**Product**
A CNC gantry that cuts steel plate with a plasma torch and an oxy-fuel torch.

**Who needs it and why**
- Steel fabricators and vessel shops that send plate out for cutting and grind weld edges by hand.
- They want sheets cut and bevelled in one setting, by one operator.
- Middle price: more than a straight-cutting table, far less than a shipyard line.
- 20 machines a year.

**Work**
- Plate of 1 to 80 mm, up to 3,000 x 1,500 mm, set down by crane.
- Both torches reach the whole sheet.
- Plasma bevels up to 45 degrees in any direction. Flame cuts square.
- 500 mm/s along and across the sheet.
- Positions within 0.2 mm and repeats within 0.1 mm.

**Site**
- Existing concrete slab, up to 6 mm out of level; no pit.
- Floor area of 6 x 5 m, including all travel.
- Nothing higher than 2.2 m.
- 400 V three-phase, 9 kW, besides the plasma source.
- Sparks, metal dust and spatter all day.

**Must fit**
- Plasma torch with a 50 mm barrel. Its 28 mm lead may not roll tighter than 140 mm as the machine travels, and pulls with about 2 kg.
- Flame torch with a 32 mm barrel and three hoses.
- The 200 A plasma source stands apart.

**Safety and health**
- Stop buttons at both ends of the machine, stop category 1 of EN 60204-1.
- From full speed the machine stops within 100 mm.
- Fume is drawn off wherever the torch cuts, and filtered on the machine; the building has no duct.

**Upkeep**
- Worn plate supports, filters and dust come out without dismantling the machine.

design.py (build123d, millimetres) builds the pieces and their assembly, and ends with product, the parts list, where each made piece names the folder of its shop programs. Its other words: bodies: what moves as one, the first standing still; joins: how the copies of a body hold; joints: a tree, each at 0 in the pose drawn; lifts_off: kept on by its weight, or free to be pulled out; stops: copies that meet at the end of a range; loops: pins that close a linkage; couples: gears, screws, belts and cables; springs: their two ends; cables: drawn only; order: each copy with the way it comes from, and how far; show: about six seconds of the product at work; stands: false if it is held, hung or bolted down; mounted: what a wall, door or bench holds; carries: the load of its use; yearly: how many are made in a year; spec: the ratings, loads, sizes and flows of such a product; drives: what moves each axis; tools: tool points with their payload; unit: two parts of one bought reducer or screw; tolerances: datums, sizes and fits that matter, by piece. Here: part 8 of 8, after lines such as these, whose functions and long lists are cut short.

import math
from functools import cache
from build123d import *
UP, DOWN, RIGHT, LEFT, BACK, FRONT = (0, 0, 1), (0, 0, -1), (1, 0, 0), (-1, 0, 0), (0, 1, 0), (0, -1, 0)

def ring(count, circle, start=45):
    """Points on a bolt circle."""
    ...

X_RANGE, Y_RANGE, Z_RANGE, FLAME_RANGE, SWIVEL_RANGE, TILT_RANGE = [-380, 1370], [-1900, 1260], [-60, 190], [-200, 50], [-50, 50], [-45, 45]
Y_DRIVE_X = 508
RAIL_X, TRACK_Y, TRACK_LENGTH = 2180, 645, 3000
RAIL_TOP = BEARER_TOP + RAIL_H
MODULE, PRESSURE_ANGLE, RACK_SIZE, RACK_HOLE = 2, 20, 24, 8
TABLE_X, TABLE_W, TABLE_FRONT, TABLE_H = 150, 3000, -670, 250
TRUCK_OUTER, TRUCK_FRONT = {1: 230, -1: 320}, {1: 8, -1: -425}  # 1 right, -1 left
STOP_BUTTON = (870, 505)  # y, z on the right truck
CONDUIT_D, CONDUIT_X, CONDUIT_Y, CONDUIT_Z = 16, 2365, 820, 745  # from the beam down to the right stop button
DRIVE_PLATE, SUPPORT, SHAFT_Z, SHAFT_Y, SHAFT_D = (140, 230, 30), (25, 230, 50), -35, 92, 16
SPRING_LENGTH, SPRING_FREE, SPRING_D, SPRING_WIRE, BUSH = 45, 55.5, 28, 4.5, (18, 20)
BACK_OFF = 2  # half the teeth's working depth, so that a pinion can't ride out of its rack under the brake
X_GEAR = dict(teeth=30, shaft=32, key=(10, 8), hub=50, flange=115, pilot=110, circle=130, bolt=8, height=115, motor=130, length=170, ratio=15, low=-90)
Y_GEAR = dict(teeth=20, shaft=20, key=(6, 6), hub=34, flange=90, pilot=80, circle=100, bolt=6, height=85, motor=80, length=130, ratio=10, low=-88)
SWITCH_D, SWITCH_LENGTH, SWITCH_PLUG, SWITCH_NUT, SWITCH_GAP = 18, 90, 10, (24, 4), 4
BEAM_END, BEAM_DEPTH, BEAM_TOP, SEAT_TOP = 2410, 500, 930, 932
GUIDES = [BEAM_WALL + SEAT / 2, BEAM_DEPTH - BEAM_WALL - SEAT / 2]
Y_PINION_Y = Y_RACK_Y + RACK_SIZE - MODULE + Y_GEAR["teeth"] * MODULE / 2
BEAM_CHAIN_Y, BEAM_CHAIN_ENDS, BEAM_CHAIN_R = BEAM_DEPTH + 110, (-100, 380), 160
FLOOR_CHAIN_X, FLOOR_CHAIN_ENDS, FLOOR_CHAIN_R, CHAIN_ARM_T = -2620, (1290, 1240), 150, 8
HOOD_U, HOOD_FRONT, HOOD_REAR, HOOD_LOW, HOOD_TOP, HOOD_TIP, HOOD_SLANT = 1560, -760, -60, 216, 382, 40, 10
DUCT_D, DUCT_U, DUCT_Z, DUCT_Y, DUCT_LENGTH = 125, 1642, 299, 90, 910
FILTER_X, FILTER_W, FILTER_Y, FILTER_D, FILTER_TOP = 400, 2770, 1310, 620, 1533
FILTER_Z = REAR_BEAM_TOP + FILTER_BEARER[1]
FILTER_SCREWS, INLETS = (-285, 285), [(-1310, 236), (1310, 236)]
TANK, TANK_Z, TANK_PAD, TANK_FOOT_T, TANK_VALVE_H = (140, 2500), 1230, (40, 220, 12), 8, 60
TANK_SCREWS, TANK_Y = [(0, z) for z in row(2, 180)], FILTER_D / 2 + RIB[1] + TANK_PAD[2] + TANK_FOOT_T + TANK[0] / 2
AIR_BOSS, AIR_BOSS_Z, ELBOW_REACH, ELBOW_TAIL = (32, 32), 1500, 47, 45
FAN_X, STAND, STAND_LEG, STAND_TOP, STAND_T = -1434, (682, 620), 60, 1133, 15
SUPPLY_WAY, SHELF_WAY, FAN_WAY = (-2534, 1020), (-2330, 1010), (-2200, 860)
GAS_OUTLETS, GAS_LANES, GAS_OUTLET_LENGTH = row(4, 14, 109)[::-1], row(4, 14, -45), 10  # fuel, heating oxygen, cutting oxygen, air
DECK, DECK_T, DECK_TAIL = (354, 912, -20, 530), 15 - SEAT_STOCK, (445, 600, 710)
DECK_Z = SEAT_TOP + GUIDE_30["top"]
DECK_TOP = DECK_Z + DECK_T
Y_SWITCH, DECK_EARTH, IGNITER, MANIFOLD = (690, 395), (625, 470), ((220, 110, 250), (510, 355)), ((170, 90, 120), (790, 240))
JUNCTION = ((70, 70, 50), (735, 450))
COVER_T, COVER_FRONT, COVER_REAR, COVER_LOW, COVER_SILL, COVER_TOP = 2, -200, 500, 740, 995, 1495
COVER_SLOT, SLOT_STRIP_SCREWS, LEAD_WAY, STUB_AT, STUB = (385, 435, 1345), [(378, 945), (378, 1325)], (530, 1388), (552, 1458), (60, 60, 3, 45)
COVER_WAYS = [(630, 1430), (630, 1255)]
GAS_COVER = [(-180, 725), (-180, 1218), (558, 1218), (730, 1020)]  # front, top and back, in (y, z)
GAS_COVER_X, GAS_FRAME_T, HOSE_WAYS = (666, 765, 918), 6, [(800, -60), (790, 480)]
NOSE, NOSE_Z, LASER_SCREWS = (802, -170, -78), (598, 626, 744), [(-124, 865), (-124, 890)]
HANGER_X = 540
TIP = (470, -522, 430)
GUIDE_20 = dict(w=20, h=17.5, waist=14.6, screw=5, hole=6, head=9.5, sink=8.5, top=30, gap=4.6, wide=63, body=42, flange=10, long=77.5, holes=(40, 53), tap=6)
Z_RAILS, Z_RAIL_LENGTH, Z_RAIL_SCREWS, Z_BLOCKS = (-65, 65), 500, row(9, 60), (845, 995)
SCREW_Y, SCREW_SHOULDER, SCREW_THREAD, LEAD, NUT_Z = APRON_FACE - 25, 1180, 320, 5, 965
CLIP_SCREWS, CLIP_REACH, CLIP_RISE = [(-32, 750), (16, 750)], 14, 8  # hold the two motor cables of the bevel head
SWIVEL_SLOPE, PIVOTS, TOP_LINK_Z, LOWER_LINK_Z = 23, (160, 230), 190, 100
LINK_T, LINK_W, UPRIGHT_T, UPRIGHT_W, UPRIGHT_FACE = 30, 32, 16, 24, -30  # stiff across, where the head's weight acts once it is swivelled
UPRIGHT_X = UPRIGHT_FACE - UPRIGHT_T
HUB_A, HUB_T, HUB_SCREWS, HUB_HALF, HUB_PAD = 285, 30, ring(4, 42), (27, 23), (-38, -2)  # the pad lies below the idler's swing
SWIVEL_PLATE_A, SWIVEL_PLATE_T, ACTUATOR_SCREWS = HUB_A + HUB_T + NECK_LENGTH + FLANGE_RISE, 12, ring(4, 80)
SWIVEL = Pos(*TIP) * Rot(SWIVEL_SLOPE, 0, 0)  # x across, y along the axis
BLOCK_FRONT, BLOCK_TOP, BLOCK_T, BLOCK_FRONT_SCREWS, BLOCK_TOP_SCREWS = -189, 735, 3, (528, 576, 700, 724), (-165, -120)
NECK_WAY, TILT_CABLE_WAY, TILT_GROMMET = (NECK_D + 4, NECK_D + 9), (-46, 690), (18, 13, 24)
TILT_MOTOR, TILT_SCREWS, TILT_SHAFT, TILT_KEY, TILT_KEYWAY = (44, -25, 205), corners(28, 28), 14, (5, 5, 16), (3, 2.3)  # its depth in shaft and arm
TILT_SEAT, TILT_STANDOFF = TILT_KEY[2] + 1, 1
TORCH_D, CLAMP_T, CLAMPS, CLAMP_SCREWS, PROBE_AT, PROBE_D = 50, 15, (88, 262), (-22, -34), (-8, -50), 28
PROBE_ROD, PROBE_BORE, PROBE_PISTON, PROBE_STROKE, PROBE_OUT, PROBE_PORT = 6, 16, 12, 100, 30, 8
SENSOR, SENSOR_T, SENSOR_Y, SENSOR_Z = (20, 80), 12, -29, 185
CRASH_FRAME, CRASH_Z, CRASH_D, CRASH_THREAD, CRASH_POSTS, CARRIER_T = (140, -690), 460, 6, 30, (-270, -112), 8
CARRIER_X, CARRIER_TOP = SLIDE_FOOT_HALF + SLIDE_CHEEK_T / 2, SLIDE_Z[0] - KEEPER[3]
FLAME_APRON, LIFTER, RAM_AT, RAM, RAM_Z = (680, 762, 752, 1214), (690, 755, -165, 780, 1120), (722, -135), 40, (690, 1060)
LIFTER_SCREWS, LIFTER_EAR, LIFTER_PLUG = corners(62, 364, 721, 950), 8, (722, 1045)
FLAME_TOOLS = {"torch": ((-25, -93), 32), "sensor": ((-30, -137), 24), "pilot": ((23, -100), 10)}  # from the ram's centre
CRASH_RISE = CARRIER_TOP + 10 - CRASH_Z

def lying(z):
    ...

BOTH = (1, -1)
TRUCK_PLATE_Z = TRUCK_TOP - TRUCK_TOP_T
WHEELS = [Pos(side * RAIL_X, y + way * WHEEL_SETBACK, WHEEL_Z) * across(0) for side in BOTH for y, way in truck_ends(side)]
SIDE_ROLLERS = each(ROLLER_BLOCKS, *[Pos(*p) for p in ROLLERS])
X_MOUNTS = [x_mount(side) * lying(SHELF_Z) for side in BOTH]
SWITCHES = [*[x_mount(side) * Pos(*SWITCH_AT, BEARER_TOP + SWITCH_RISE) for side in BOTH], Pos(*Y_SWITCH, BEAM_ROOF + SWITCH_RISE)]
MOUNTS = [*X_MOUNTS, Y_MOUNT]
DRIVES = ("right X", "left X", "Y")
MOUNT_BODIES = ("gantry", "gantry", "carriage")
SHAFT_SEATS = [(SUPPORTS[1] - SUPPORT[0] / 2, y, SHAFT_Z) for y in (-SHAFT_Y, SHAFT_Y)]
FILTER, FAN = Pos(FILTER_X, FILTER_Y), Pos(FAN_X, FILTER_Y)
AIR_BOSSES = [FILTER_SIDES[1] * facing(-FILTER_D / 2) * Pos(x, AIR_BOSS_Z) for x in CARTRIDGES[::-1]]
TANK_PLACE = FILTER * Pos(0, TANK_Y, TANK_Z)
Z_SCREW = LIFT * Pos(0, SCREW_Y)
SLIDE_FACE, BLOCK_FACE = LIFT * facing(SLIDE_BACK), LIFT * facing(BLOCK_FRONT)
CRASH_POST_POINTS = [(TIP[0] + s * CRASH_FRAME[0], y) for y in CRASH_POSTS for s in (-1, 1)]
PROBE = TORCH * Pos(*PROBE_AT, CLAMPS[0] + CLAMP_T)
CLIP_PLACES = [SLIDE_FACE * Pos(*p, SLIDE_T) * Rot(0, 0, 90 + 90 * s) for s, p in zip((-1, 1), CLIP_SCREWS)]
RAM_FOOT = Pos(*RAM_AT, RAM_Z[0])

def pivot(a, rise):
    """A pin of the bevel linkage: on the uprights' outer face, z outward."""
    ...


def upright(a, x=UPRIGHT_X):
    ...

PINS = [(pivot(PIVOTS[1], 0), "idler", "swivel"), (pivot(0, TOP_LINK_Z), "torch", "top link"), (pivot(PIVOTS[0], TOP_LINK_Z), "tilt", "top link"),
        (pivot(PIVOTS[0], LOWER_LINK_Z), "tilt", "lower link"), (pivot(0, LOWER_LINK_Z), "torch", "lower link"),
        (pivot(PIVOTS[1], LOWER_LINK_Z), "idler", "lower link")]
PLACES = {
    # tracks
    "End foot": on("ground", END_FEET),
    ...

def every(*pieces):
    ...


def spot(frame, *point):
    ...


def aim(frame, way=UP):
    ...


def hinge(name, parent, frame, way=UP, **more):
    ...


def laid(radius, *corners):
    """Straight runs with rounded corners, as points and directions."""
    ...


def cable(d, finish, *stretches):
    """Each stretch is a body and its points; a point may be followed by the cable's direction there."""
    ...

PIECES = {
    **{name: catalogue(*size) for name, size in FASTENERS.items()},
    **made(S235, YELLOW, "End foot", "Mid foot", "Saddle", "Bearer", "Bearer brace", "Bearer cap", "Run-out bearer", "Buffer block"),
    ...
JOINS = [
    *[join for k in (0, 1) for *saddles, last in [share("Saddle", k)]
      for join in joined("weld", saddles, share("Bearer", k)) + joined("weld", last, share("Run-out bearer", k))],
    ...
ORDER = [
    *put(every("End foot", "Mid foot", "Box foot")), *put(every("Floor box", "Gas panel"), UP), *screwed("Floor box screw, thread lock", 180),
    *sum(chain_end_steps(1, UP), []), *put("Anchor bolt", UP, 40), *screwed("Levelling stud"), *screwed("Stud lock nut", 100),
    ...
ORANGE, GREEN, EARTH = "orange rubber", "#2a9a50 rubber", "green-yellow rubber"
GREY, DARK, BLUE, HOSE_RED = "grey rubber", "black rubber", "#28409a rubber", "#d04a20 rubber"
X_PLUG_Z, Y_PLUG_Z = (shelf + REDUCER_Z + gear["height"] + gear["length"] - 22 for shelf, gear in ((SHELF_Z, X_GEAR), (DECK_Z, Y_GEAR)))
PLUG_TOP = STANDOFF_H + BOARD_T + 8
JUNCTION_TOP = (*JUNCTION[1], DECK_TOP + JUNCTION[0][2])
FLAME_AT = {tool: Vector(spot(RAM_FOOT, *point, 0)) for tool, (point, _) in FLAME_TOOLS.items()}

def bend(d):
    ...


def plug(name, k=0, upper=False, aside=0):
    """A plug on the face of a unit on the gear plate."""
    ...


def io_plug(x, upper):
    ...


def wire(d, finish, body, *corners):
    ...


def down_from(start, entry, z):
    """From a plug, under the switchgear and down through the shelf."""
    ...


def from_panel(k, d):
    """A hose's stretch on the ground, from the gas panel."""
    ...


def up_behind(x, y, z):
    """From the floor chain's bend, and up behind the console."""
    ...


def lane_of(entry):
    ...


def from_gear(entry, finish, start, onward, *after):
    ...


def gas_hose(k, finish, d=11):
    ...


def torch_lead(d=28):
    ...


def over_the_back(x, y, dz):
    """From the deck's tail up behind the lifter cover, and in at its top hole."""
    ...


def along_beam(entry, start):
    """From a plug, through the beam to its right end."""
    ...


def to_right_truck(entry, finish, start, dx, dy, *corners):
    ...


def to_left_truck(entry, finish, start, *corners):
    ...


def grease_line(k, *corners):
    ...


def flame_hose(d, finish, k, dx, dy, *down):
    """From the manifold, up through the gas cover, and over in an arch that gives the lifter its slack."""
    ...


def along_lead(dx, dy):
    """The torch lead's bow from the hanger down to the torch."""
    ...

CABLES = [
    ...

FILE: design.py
    wire(5, GREY, "gantry", *along_beam("right stop", plug("Safety relay", aside=6)), (CONDUIT_X, 400, CONDUIT_Z), (CONDUIT_X, BEAM_DEPTH - 20, CONDUIT_Z)),
    wire(CONDUIT_D, DARK, "gantry", (CONDUIT_X, BEAM_DEPTH - 20, CONDUIT_Z), (CONDUIT_X, CONDUIT_Y, CONDUIT_Z), (CONDUIT_X, CONDUIT_Y, TRUCK_PLATE_Z - 5)),
    wire(5, GREY, "gantry", (CONDUIT_X, CONDUIT_Y, TRUCK_PLATE_Z - 5), (CONDUIT_X, CONDUIT_Y, STOP_BUTTON[1]), (2325, CONDUIT_Y, STOP_BUTTON[1]),
         (2325, *STOP_BUTTON), (RAIL_X + TRUCK_OUTER[1] - 47, *STOP_BUTTON)),
    to_right_truck("right switch", GREY, io_plug(-55, True), 0, -18, *[spot(SWITCHES[0], 0, 0, z) for z in (200, SWITCH_LENGTH + SWITCH_PLUG)]),
    *[to_left_truck(entry, finish, plug("X amplifier", 1, aside=aside), (-2410 + dx, 820, z), (-2410 + dx, 530, z),
                    *[(X_MOUNTS[1].position.X + dx, y, X_PLUG_Z) for y in (530, 609)])
      for entry, finish, aside, dx, z in (("left power", ORANGE, 12, 16, 440), ("left encoder", GREEN, -12, -16, 410))],
    to_left_truck("left switch", GREY, io_plug(-43, True), *[spot(SWITCHES[1], 0, 0, z) for z in (200, SWITCH_LENGTH + SWITCH_PLUG)]),
    # fan, pulse timer and its air
    wire(11, DARK, "gantry", *down_from(plug("Contactor", 1, True), "fan", FAN_WAY[1]), (FAN_WAY[0] - 10, 1520, FAN_WAY[1]), (FAN_X, 1520, FAN_WAY[1]),
         (FAN_X, 1520, STAND_TOP - 100), (FAN_X, FILTER_Y + 140, STAND_TOP - 100)),
    wire(6, GREY, "gantry", *down_from(io_plug(42, False), "pulse timer", FAN_WAY[1] + 14), (FAN_WAY[0] + 10, FILTER_Y + TANK_Y, FAN_WAY[1] + 14),
         *[spot(TANK_PLACE, -TANK[1] / 2 - x, 0, z) for x, z in ((100, FAN_WAY[1] + 14 - TANK_Z), (100, 0), (40, 0))]),
    cable(10, BLUE, from_panel(3, 10), ("gantry", *laid(bend(10), *up_behind(FLOOR_CHAIN_X + GAS_LANES[3], 1125, 735), (FLOOR_CHAIN_X + GAS_LANES[3], 1286, 735),
                                                        (1865, 1286, 735), (1865, 1640, 735), (1700, 1760, 735), (1700, 1760, 1280), (1865, 1760, 1280),
                                                        (1865, 1683, 1280)))),
    wire(10, BLUE, "gantry", (1845, 1683, 1300), (1845, FILTER_Y + TANK_Y, 1300), *[spot(TANK_PLACE, TANK[1] / 2 + x, 0, z) for x, z in ((120, 70), (50, 0), (0, 0))]),
    *[wire(26, DARK, "gantry", *[spot(boss, 0, -drop, AIR_BOSS[1] + ELBOW_REACH) for drop in (ELBOW_TAIL, AIR_BOSS_Z - TANK_Z - TANK[0] / 2 - TANK_VALVE_H)])
      for boss in AIR_BOSSES],
    # to the carriage
    torch_lead(), *[gas_hose(k, finish) for k, finish in enumerate((HOSE_RED, BLUE, BLUE))],
    from_gear("carriage", GREY, plug("Terminal strip", aside=65),
              [(580, BEAM_CHAIN_Y - lane_of("carriage"), 1025), (JUNCTION[1][0], BEAM_CHAIN_Y - lane_of("carriage"), 1025),
               (JUNCTION[1][0], JUNCTION[1][1] + JUNCTION[0][1] / 2, 1020)]),
    from_gear("Y", ORANGE, plug("Servo amplifier", 0),
              [(495, 450, 1040), (385, 450, 1060), (385, Y_PINION_Y + 10, Y_PLUG_Z), (Y_DRIVE_X - 56, Y_PINION_Y + 10, Y_PLUG_Z)]),
    from_gear("Z", DARK, plug("Servo amplifier", 1),
              [*over_the_back(570, BEAM_CHAIN_Y - lane_of("Z"), -12), (TIP[0] + 7, 120, 1405), (TIP[0] + 7, SCREW_Y + 46, 1405)]),
    from_gear("swivel", DARK, plug("Servo amplifier", 2), [*over_the_back(575, BEAM_CHAIN_Y - lane_of("swivel"), 1), (600, -125, 1431), (590, -125, 1380)],
              ("slide", ((638, -125, 1200), DOWN), ((500, -125, 1040), DOWN), (spot(CLIP_PLACES[1], -CLIP_REACH, 0, CLIP_RISE), DOWN),
               (spot(SWIVEL, 10, SWIVEL_PLATE_A + 55, 33), aim(SWIVEL, DOWN)))),
    from_gear("tilt", DARK, plug("Servo amplifier", 3),
              [*over_the_back(560, BEAM_CHAIN_Y - lane_of("tilt"), 14), (390, 100, 1450), (390, -125, 1450), (390, -125, 1380)],
              ("slide", ((505, -150, 1210), DOWN), ((424, -125, 1040), DOWN), (spot(CLIP_PLACES[0], -CLIP_REACH, 0, CLIP_RISE), DOWN),
               (spot(CLIP_PLACES[0], -CLIP_REACH, 0, CLIP_RISE)[:2] + [BLOCK_TOP - 3], DOWN),
               *[(spot(BLOCK_FACE, *TILT_CABLE_WAY, z), FRONT) for z in (-40, 8)], ((424, -240, 735), UP)),
              ("tilt", ((440, -252, 860), (0.1, -0.3, 1)), ((450, -315, 940), (0.1, -1, 0)), ((460, -375, 860), DOWN),
               (spot(upright(PIVOTS[0], UPRIGHT_FACE), TILT_MOTOR[2], 0, TILT_STANDOFF + TILT_MOTOR[0] / 2), DOWN))),
    # grease: to the right guide blocks, the ball nut and the left guide blocks, and on from each lower block to the upper
    *[grease_line(k, (TIP[0] + CARRIER_X + 13, y, z), (x, y, z), (x, y, end)) for k, (x, y, z, end) in enumerate((
        (TIP[0] + Z_RAILS[1], -58, 770, Z_BLOCKS[0] - GUIDE_20["long"] / 2), (TIP[0] + 9, -68, 780, NUT_Z - 40),
        (TIP[0] + Z_RAILS[0], -58, 788, Z_BLOCKS[0] - GUIDE_20["long"] / 2)))],
    *[wire(4, "white plastic", "slide", *[(TIP[0] + x, -58, z + s * GUIDE_20["long"] / 2) for z, s in zip(Z_BLOCKS, BOTH)]) for x in Z_RAILS],
    # on the carriage
    cable(32, GREY, ("carriage", *laid(bend(32), (IGNITER[1][0], IGNITER[1][1], DECK_TOP + IGNITER[0][2] + 20), (IGNITER[1][0], IGNITER[1][1], LEAD_WAY[1]),
                                       (LEAD_WAY[0], 100, LEAD_WAY[1]),
                                     (LEAD_WAY[0], -260, LEAD_WAY[1])), ((545, -450, 1380), (0, -1, -0.1)), ((HANGER_X, -590, 1349), (-0.1, -1, -0.35))),
          ("torch", *along_lead(0, 0), ((470, -535, 840), (0.25, 0.15, -1)), ((TIP[0], TIP[1], TIP[2] + 305), DOWN))),
    *[cable(d, finish, ("carriage", *laid(bend(d), *start, (*start[-1][:2], LEAD_WAY[1] + dz), (LEAD_WAY[0] + 40, 300, LEAD_WAY[1] + dz),
                                          *[(LEAD_WAY[0] + math.sqrt(20 ** 2 - dz ** 2), y, LEAD_WAY[1] + dz) for y in (100, -260)]),
                                          ((565, -570, 1325 + dz), (-0.25, -0.6, -0.7))),
            ("torch", *along_lead(16, dy), ((end[0] + 5, end[1] + 10, 830), (0, -0.05, -1)), ((*end[:2], TIP[2] + 300), DOWN), (end, DOWN), *onward))
      for d, finish, dz, dy, start, end, *onward in (
          (5, DARK, -6, -12, [(807, 383, DECK_TOP + PLUG_TOP), (807, 383, 1100), (800, 545, 1100), (590, 545, 1100), (590, 455, 1100)],
           (TIP[0] + UPRIGHT_X - SENSOR_T / 2, TIP[1] + SENSOR_Y, TIP[2] + SENSOR_Z + SENSOR[1] / 2)),
          (6, DARK, 2, -18, [(575, IGNITER[1][1] + IGNITER[0][1] / 2, 1180), (575, 450, 1180)],
           (TIP[0] + PROBE_AT[0], TIP[1] + PROBE_AT[1], TIP[2] + CLAMPS[1] + CLAMP_T + 6)),  # the air that runs the probe out
          (6, DARK, -12, -30, [(555, IGNITER[1][1] + IGNITER[0][1] / 2, 1200), (555, 440, 1200)], spot(PROBE, 0, -PROBE_D / 2 - 6, PROBE_PORT + 50),
           (spot(PROBE, 0, -PROBE_D / 2 - 2, PROBE_PORT), DOWN)),  # and the air that draws it in, to an elbow at the rod's end
          (4, GREY, 9, -24, [(715, 465, JUNCTION_TOP[2]), (715, 465, 1115), (700, 530, 1115), (580, 530, 1115), (582, 470, 1115)],
           (TIP[0] + PROBE_AT[0] + 9, TIP[1] + PROBE_AT[1] - 6, TIP[2] + CLAMPS[1] + CLAMP_T)))],  # its reed switch, and the breakaway
    cable(4, GREY, ("carriage", *laid(bend(4), (780, 383, DECK_TOP + PLUG_TOP), (780, 383, 1085), (775, 560, 1085), (565, 560, 1085), (565, 470, 1085),
                                      (565, 470, 1290), (640, 430, 1290), (640, -100, 1290), (640, -100, 1260))),
          ("slide", ((545, -160, 1150), DOWN), ((*CRASH_POST_POINTS[3], 1000), DOWN), ((*CRASH_POST_POINTS[3], CRASH_Z + CRASH_RISE), DOWN))),  # crash frame
    cable(18, "light grey rubber", ("carriage", (JUNCTION_TOP, UP), ((*HOSE_WAYS[1], GAS_COVER[1][1]), (0, 0.15, 1)), ((715, 575, 1305), (-1, 0.15, 0)),
                                    ((COVER_WAYS[1][0], COVER_REAR, COVER_WAYS[1][1]), (-0.25, -1, -0.3)),
                                    ((600, IGNITER[1][1] + IGNITER[0][1] / 2, 1220), (-0.3, -1, -0.4)))),
    *[wire(d, GREY, "carriage", (JUNCTION_TOP[0] + dx, JUNCTION_TOP[1] - 20, JUNCTION_TOP[2]), (JUNCTION_TOP[0] + dx, JUNCTION_TOP[1] - 20, z), *corners)
      for d, dx, z, corners in (
        (5, 25, 1080, [(753, 383, 1080), (753, 383, DECK_TOP + PLUG_TOP)]),  # contact board
        (7, 12, 1150, [(MANIFOLD[1][0], MANIFOLD[1][1] + 18, 1150), (MANIFOLD[1][0], MANIFOLD[1][1] + 18, DECK_TOP + MANIFOLD[0][2] - 10)]),
        (5, 0, 1165, [(*Y_SWITCH, 1165), spot(SWITCHES[2], 0, 0, SWITCH_LENGTH + SWITCH_PLUG)]),
        (5, -12, 1180, [(870, -124, 1180), (870, -124, LASER_SCREWS[0][1] - 15)]),
        (7, -25, 1195, [(690, 100, 1195), (LIFTER_PLUG[0], 40, LIFTER_PLUG[1]), (LIFTER_PLUG[0], DECK[2] - 15, LIFTER_PLUG[1])]))],
    *[flame_hose(11, finish, k, dx, dy, (FLAME_AT["torch"] + Vector(*inlet, 465), DOWN))
      for finish, k, dx, dy, inlet in zip((BLUE, BLUE, HOSE_RED), (-1, 0, 1), (-12, 0, 10), (6, -12, 4), ring(3, 24, 90))],
    *[flame_hose(d, finish, k, dx, dy, ((735 + dx, -215, 1080), (0.1, 0, -1)), ((795 + dx, -215, 915), DOWN),
                 (FLAME_AT["pilot"] + Vector(0, 0, 130), (-0.3, -0.1, -1)))
      for d, finish, k, dx, dy in ((8, ORANGE, 2, 4, 15), (6, BLUE, -2, 14, -8))],
    cable(4, GREY, ("carriage", *laid(bend(4), (JUNCTION_TOP[0], JUNCTION_TOP[1] + 20, JUNCTION_TOP[2]), (JUNCTION_TOP[0], JUNCTION_TOP[1] + 20, 1130),
                                      (690, 300, 1130), (785, -68, 1150), (785, -68, 1330)),
                    ((760, -135, 1410), (-0.5, -0.87, 0))),
          ("flame slide", ((715, -215, 1310), (-0.1, -0.1, -1)), (668, -262, 1080), ((650, -266, 940), DOWN),
           (FLAME_AT["sensor"] + Vector(0, 0, 45), (0.1, 0, -1)))),
]

BODIES = {}
for piece_name, piece_places in PLACES.items():
    for copy_name, (body_name, _) in zip(every(piece_name), piece_places):
        BODIES.setdefault(body_name, []).append(copy_name)

product = {
    "name": "CNC plasma and flame cutting gantry",
    "yearly": 20,
    "pieces": PIECES,
    "bodies": BODIES,
    "joins": JOINS,

    "joints": [
        {"name": "X", "type": "slide", "on": "ground", "moves": "gantry", "at": [-RAIL_X, 0, RAIL_TOP], "axis": BACK, "range": X_RANGE, "lifts_off": True},
        *[hinge(f"wheel {k + 1}", "gantry", place) for k, place in enumerate(WHEELS)],
        *[hinge(f"side roller {k + 1}", "gantry", place) for k, place in enumerate(SIDE_ROLLERS)],
        *[joint for name, body, mount in zip(DRIVES, MOUNT_BODIES, MOUNTS) for joint in [
            {"name": f"{name} sled", "type": "slide", "on": body, "moves": f"{name} sled", "at": spot(mount, 0, 0, SHAFT_Z), "axis": aim(mount, RIGHT),
             "range": [0, BACK_OFF]},
            hinge(f"{name} pinion", f"{name} sled", mount), hinge(f"{name} rotor", f"{name} sled", mount)]],
        hinge("fan", "gantry", FAN * lying(STAND_TOP)),
        {"name": "Y", "type": "slide", "on": "gantry", "moves": "carriage", "at": [Y_DRIVE_X, GUIDES[0], DECK_Z], "axis": RIGHT, "range": Y_RANGE},
        # both lifters reach down to the slats; over a plate, the probes and the control stop them short of it
        {"name": "Z", "type": "slide", "on": "carriage", "moves": "slide", "at": [TIP[0], SCREW_Y, NUT_Z], "axis": UP, "range": Z_RANGE},
        hinge("Z screw", "carriage", Z_SCREW * lying(SCREW_SHOULDER)),
        # together they lean the torch by 45 degrees at most; more than 80 up, above every cut, the control keeps it upright before the cover
        hinge("swivel", "slide", SWIVEL * Pos(0, HUB_A + HUB_T), BACK, range=SWIVEL_RANGE),
        hinge("tilt", "swivel", pivot(PIVOTS[0], 0), range=TILT_RANGE),
        hinge("idler", "swivel", PINS[0][0]), hinge("top link", "tilt", PINS[2][0]), hinge("torch", "top link", PINS[1][0]),
        hinge("lower link", "idler", PINS[5][0]),
        {"name": "probe", "type": "slide", "on": "torch", "moves": "probe", "at": spot(PROBE, 0, 0, 0), "axis": UP, "range": [-PROBE_STROKE, 0]},
        {"name": "flame Z", "type": "slide", "on": "carriage", "moves": "flame slide", "at": [*RAM_AT, LIFTER[3]], "axis": UP, "range": FLAME_RANGE},
    ],
    "couples": [
        *[{"follows": f"wheel {k + 1}", "drive": "X", "between": [f"Wheel-{k + 1}", f"Running rail-{k // 2 + 1}"], "friction": True} for k in range(4)],
        *[{"follows": f"side roller {k + 1}", "drive": "X", "between": [f"Side roller-{k + 1}", "Running rail-2"], "friction": True} for k in range(4)],
        *[couple for k, side in enumerate(BOTH) for couple in [
            {"follows": f"{DRIVES[k]} pinion", "drive": "X", "ratio": side * 360 / (math.pi * MODULE * X_GEAR["teeth"]),
             "between": [f"X pinion-{k + 1}", f"X rack-{k + 1}"]},
            {"follows": f"{DRIVES[k]} rotor", "drive": f"{DRIVES[k]} pinion", "ratio": X_GEAR["ratio"],
             "between": [f"X motor rotor-{k + 1}", f"X output shaft-{k + 1}"], "unit": True}]],
        {"follows": "Y pinion", "drive": "Y", "ratio": -360 / (math.pi * MODULE * Y_GEAR["teeth"]), "between": ["Y pinion-1", "Y rack-1"]},
        {"follows": "Y rotor", "drive": "Y pinion", "ratio": Y_GEAR["ratio"], "between": ["Y motor rotor-1", "Y output shaft-1"], "unit": True},
        {"follows": "Z screw", "drive": "Z", "ratio": -360 / LEAD, "between": ["Ball screw-1", "Ball nut-1"], "unit": True},
    ],
    "loops": [
        {"between": ["lower link", "tilt"], "at": spot(PINS[3][0], 0, 0, 0), "axis": RIGHT},
        {"between": ["lower link", "torch"], "at": spot(PINS[4][0], 0, 0, 0), "axis": RIGHT},
    ],
    "stops": [
        *[stop for k, (axis, n) in enumerate((("X", 1), ("X", 2), ("Y", 1))) for stop in [
            {"joint": f"{DRIVES[k]} sled", "at": 0, "between": [f"{axis} pinion-{n}", f"{axis} rack-{n}"]},
            {"joint": f"{DRIVES[k]} sled", "at": BACK_OFF, "between": [f"{axis} drive plate-{n}", f"Guide shaft-{2 * k + 1}"]}]],
        *[{"joint": "probe", "at": at, "between": ["Probe rod-1", "Plate probe-1"]} for at in (-PROBE_STROKE, 0)],
    ],
    "springs": [
        *[{"copy": f"Mesh spring-{2 * k + n + 1}", "from": [MOUNT_BODIES[k], spot(mount, x, y, z)],
           "to": [f"{DRIVES[k]} sled", spot(mount, x - SPRING_LENGTH, y, z)]}
          for k, mount in enumerate(MOUNTS) for n, (x, y, z) in enumerate(SHAFT_SEATS)],
    ],
    "drives": [
        # 4.8 N m x 15 x 0.94 on a 60 mm pinion; the amplifier limits the peak to the 4.1 kN up to which the springs keep the mesh
        # the left motor runs in step with the right one and gives as much again; only the right one is listed
        {"joint": "X", "by": ["X motor stator-1", "X motor rotor-1"], "rated": 2250, "peak": 4000, "speed": 500, "brake": True},
        {"joint": "fan", "by": every("Fan motor", "Fan motor rotor"), "rated": 9.9, "peak": 25, "speed": 17400, "brake": False},
        {"joint": "Y", "by": every("Y motor stator", "Y motor rotor"), "rated": 1130, "peak": 3000, "speed": 500, "brake": True},
        {"joint": "Z", "by": every("Z motor stator", "Z motor rotor"), "rated": 1400, "peak": 4000, "speed": 200, "brake": True},
        {"joint": "swivel", "by": every("Swivel actuator", "Swivel flange"), "rated": 24, "peak": 54, "speed": 120, "brake": True},
        {"joint": "tilt", "by": every("Tilt shaft", "Tilt motor"), "rated": 14, "peak": 28, "speed": 120, "brake": True},
        {"joint": "probe", "by": every("Plate probe", "Probe rod"), "rated": 34, "peak": 100, "speed": 200, "brake": False},  # at 2 and 6 bar
        {"joint": "flame Z", "by": every("Flame lifter", "Flame ram"), "rated": 300, "peak": 450, "speed": 28,
         "brake": True},  # its lead screw locks itself
    ],
    "tools": [
        {"on": "Torch nozzle-1", "at": TIP, "payload_kg": 2},  # the pull of the lead
        {"on": "Flame torch-1", "at": spot(RAM_FOOT, *FLAME_TOOLS["torch"][0], -105), "payload_kg": 2},
    ],
    "cables": CABLES,
    "order": ORDER,
    "stands": False,
    "mounted": every("End foot", "Mid foot", "Anchor bolt", "Table floor", "Box foot"),  # the table stands by its weight
    "spec": {"grams": 4620000, "volts": 400, "watts": 9000, "hot": {"Pilot burner-1": 150}, "flows": [
        {"of": "air", "bar": 0.02, "in": [TABLE_X + side * (HOOD_U + 20), (HOOD_FRONT + HOOD_REAR) / 2, DUCT_Z], "out": spot(FILTER, *inlet, FILTER_Z + 30),
         "bore": 100}
        for side, inlet in zip(BOTH, INLETS[::-1])]},
    "carries": [{"on": every("Slat"), "newtons": 37000}],  # a plate of 3,000 x 1,500 x 80, and a third more as the crane sets it down
    "tolerances": {"together": [["Beam foot", "Right truck top"], ["Beam foot", "Left truck top"], ["Swivel arm", "Swivel hub"],
                                ["Slide cheek", "Swivel plate"], ["Left slide cheek", "Swivel plate"]]},
    "show": [
        {"move": {"X": 100, "Y": -800, "probe": -100, "fan": 360}, "seconds": 1.2},
        {"move": {"Z": -13, "fan": 500}, "seconds": 0.3},
        {"move": {"X": -60, "Z": 10, "probe": 0, "fan": 720}, "seconds": 0.5},
        {"move": {"Z": -34, "swivel": -49, "fan": 900}, "seconds": 0.5},
        {"move": {"X": 990, "fan": 1440}, "seconds": 1.4},
        {"move": {"X": 900, "swivel": 0, "tilt": 45, "fan": 1800}, "seconds": 0.6},
        {"move": {"Y": 800, "fan": 2340}, "seconds": 1.4},
        {"move": {"swivel": 49, "tilt": 0, "fan": 2520}, "seconds": 0.5},
        {"move": {"X": 100, "fan": 2700}, "seconds": 1.0},
        {"move": {"swivel": 0, "fan": 2790}, "seconds": 0.3},
        {"move": {"X": 1370, "Z": 150, "fan": 2880}, "seconds": 1.0},
        {"move": {"X": 600, "flame Z": -180, "fan": 3240}, "seconds": 0.8},
        {"move": {"X": 150, "Y": 300, "fan": 3600}, "seconds": 1.1},
        {"move": {"X": 0, "Y": 0, "Z": 0, "flame Z": 0, "fan": 3960}, "seconds": 0.8},
    ],
}
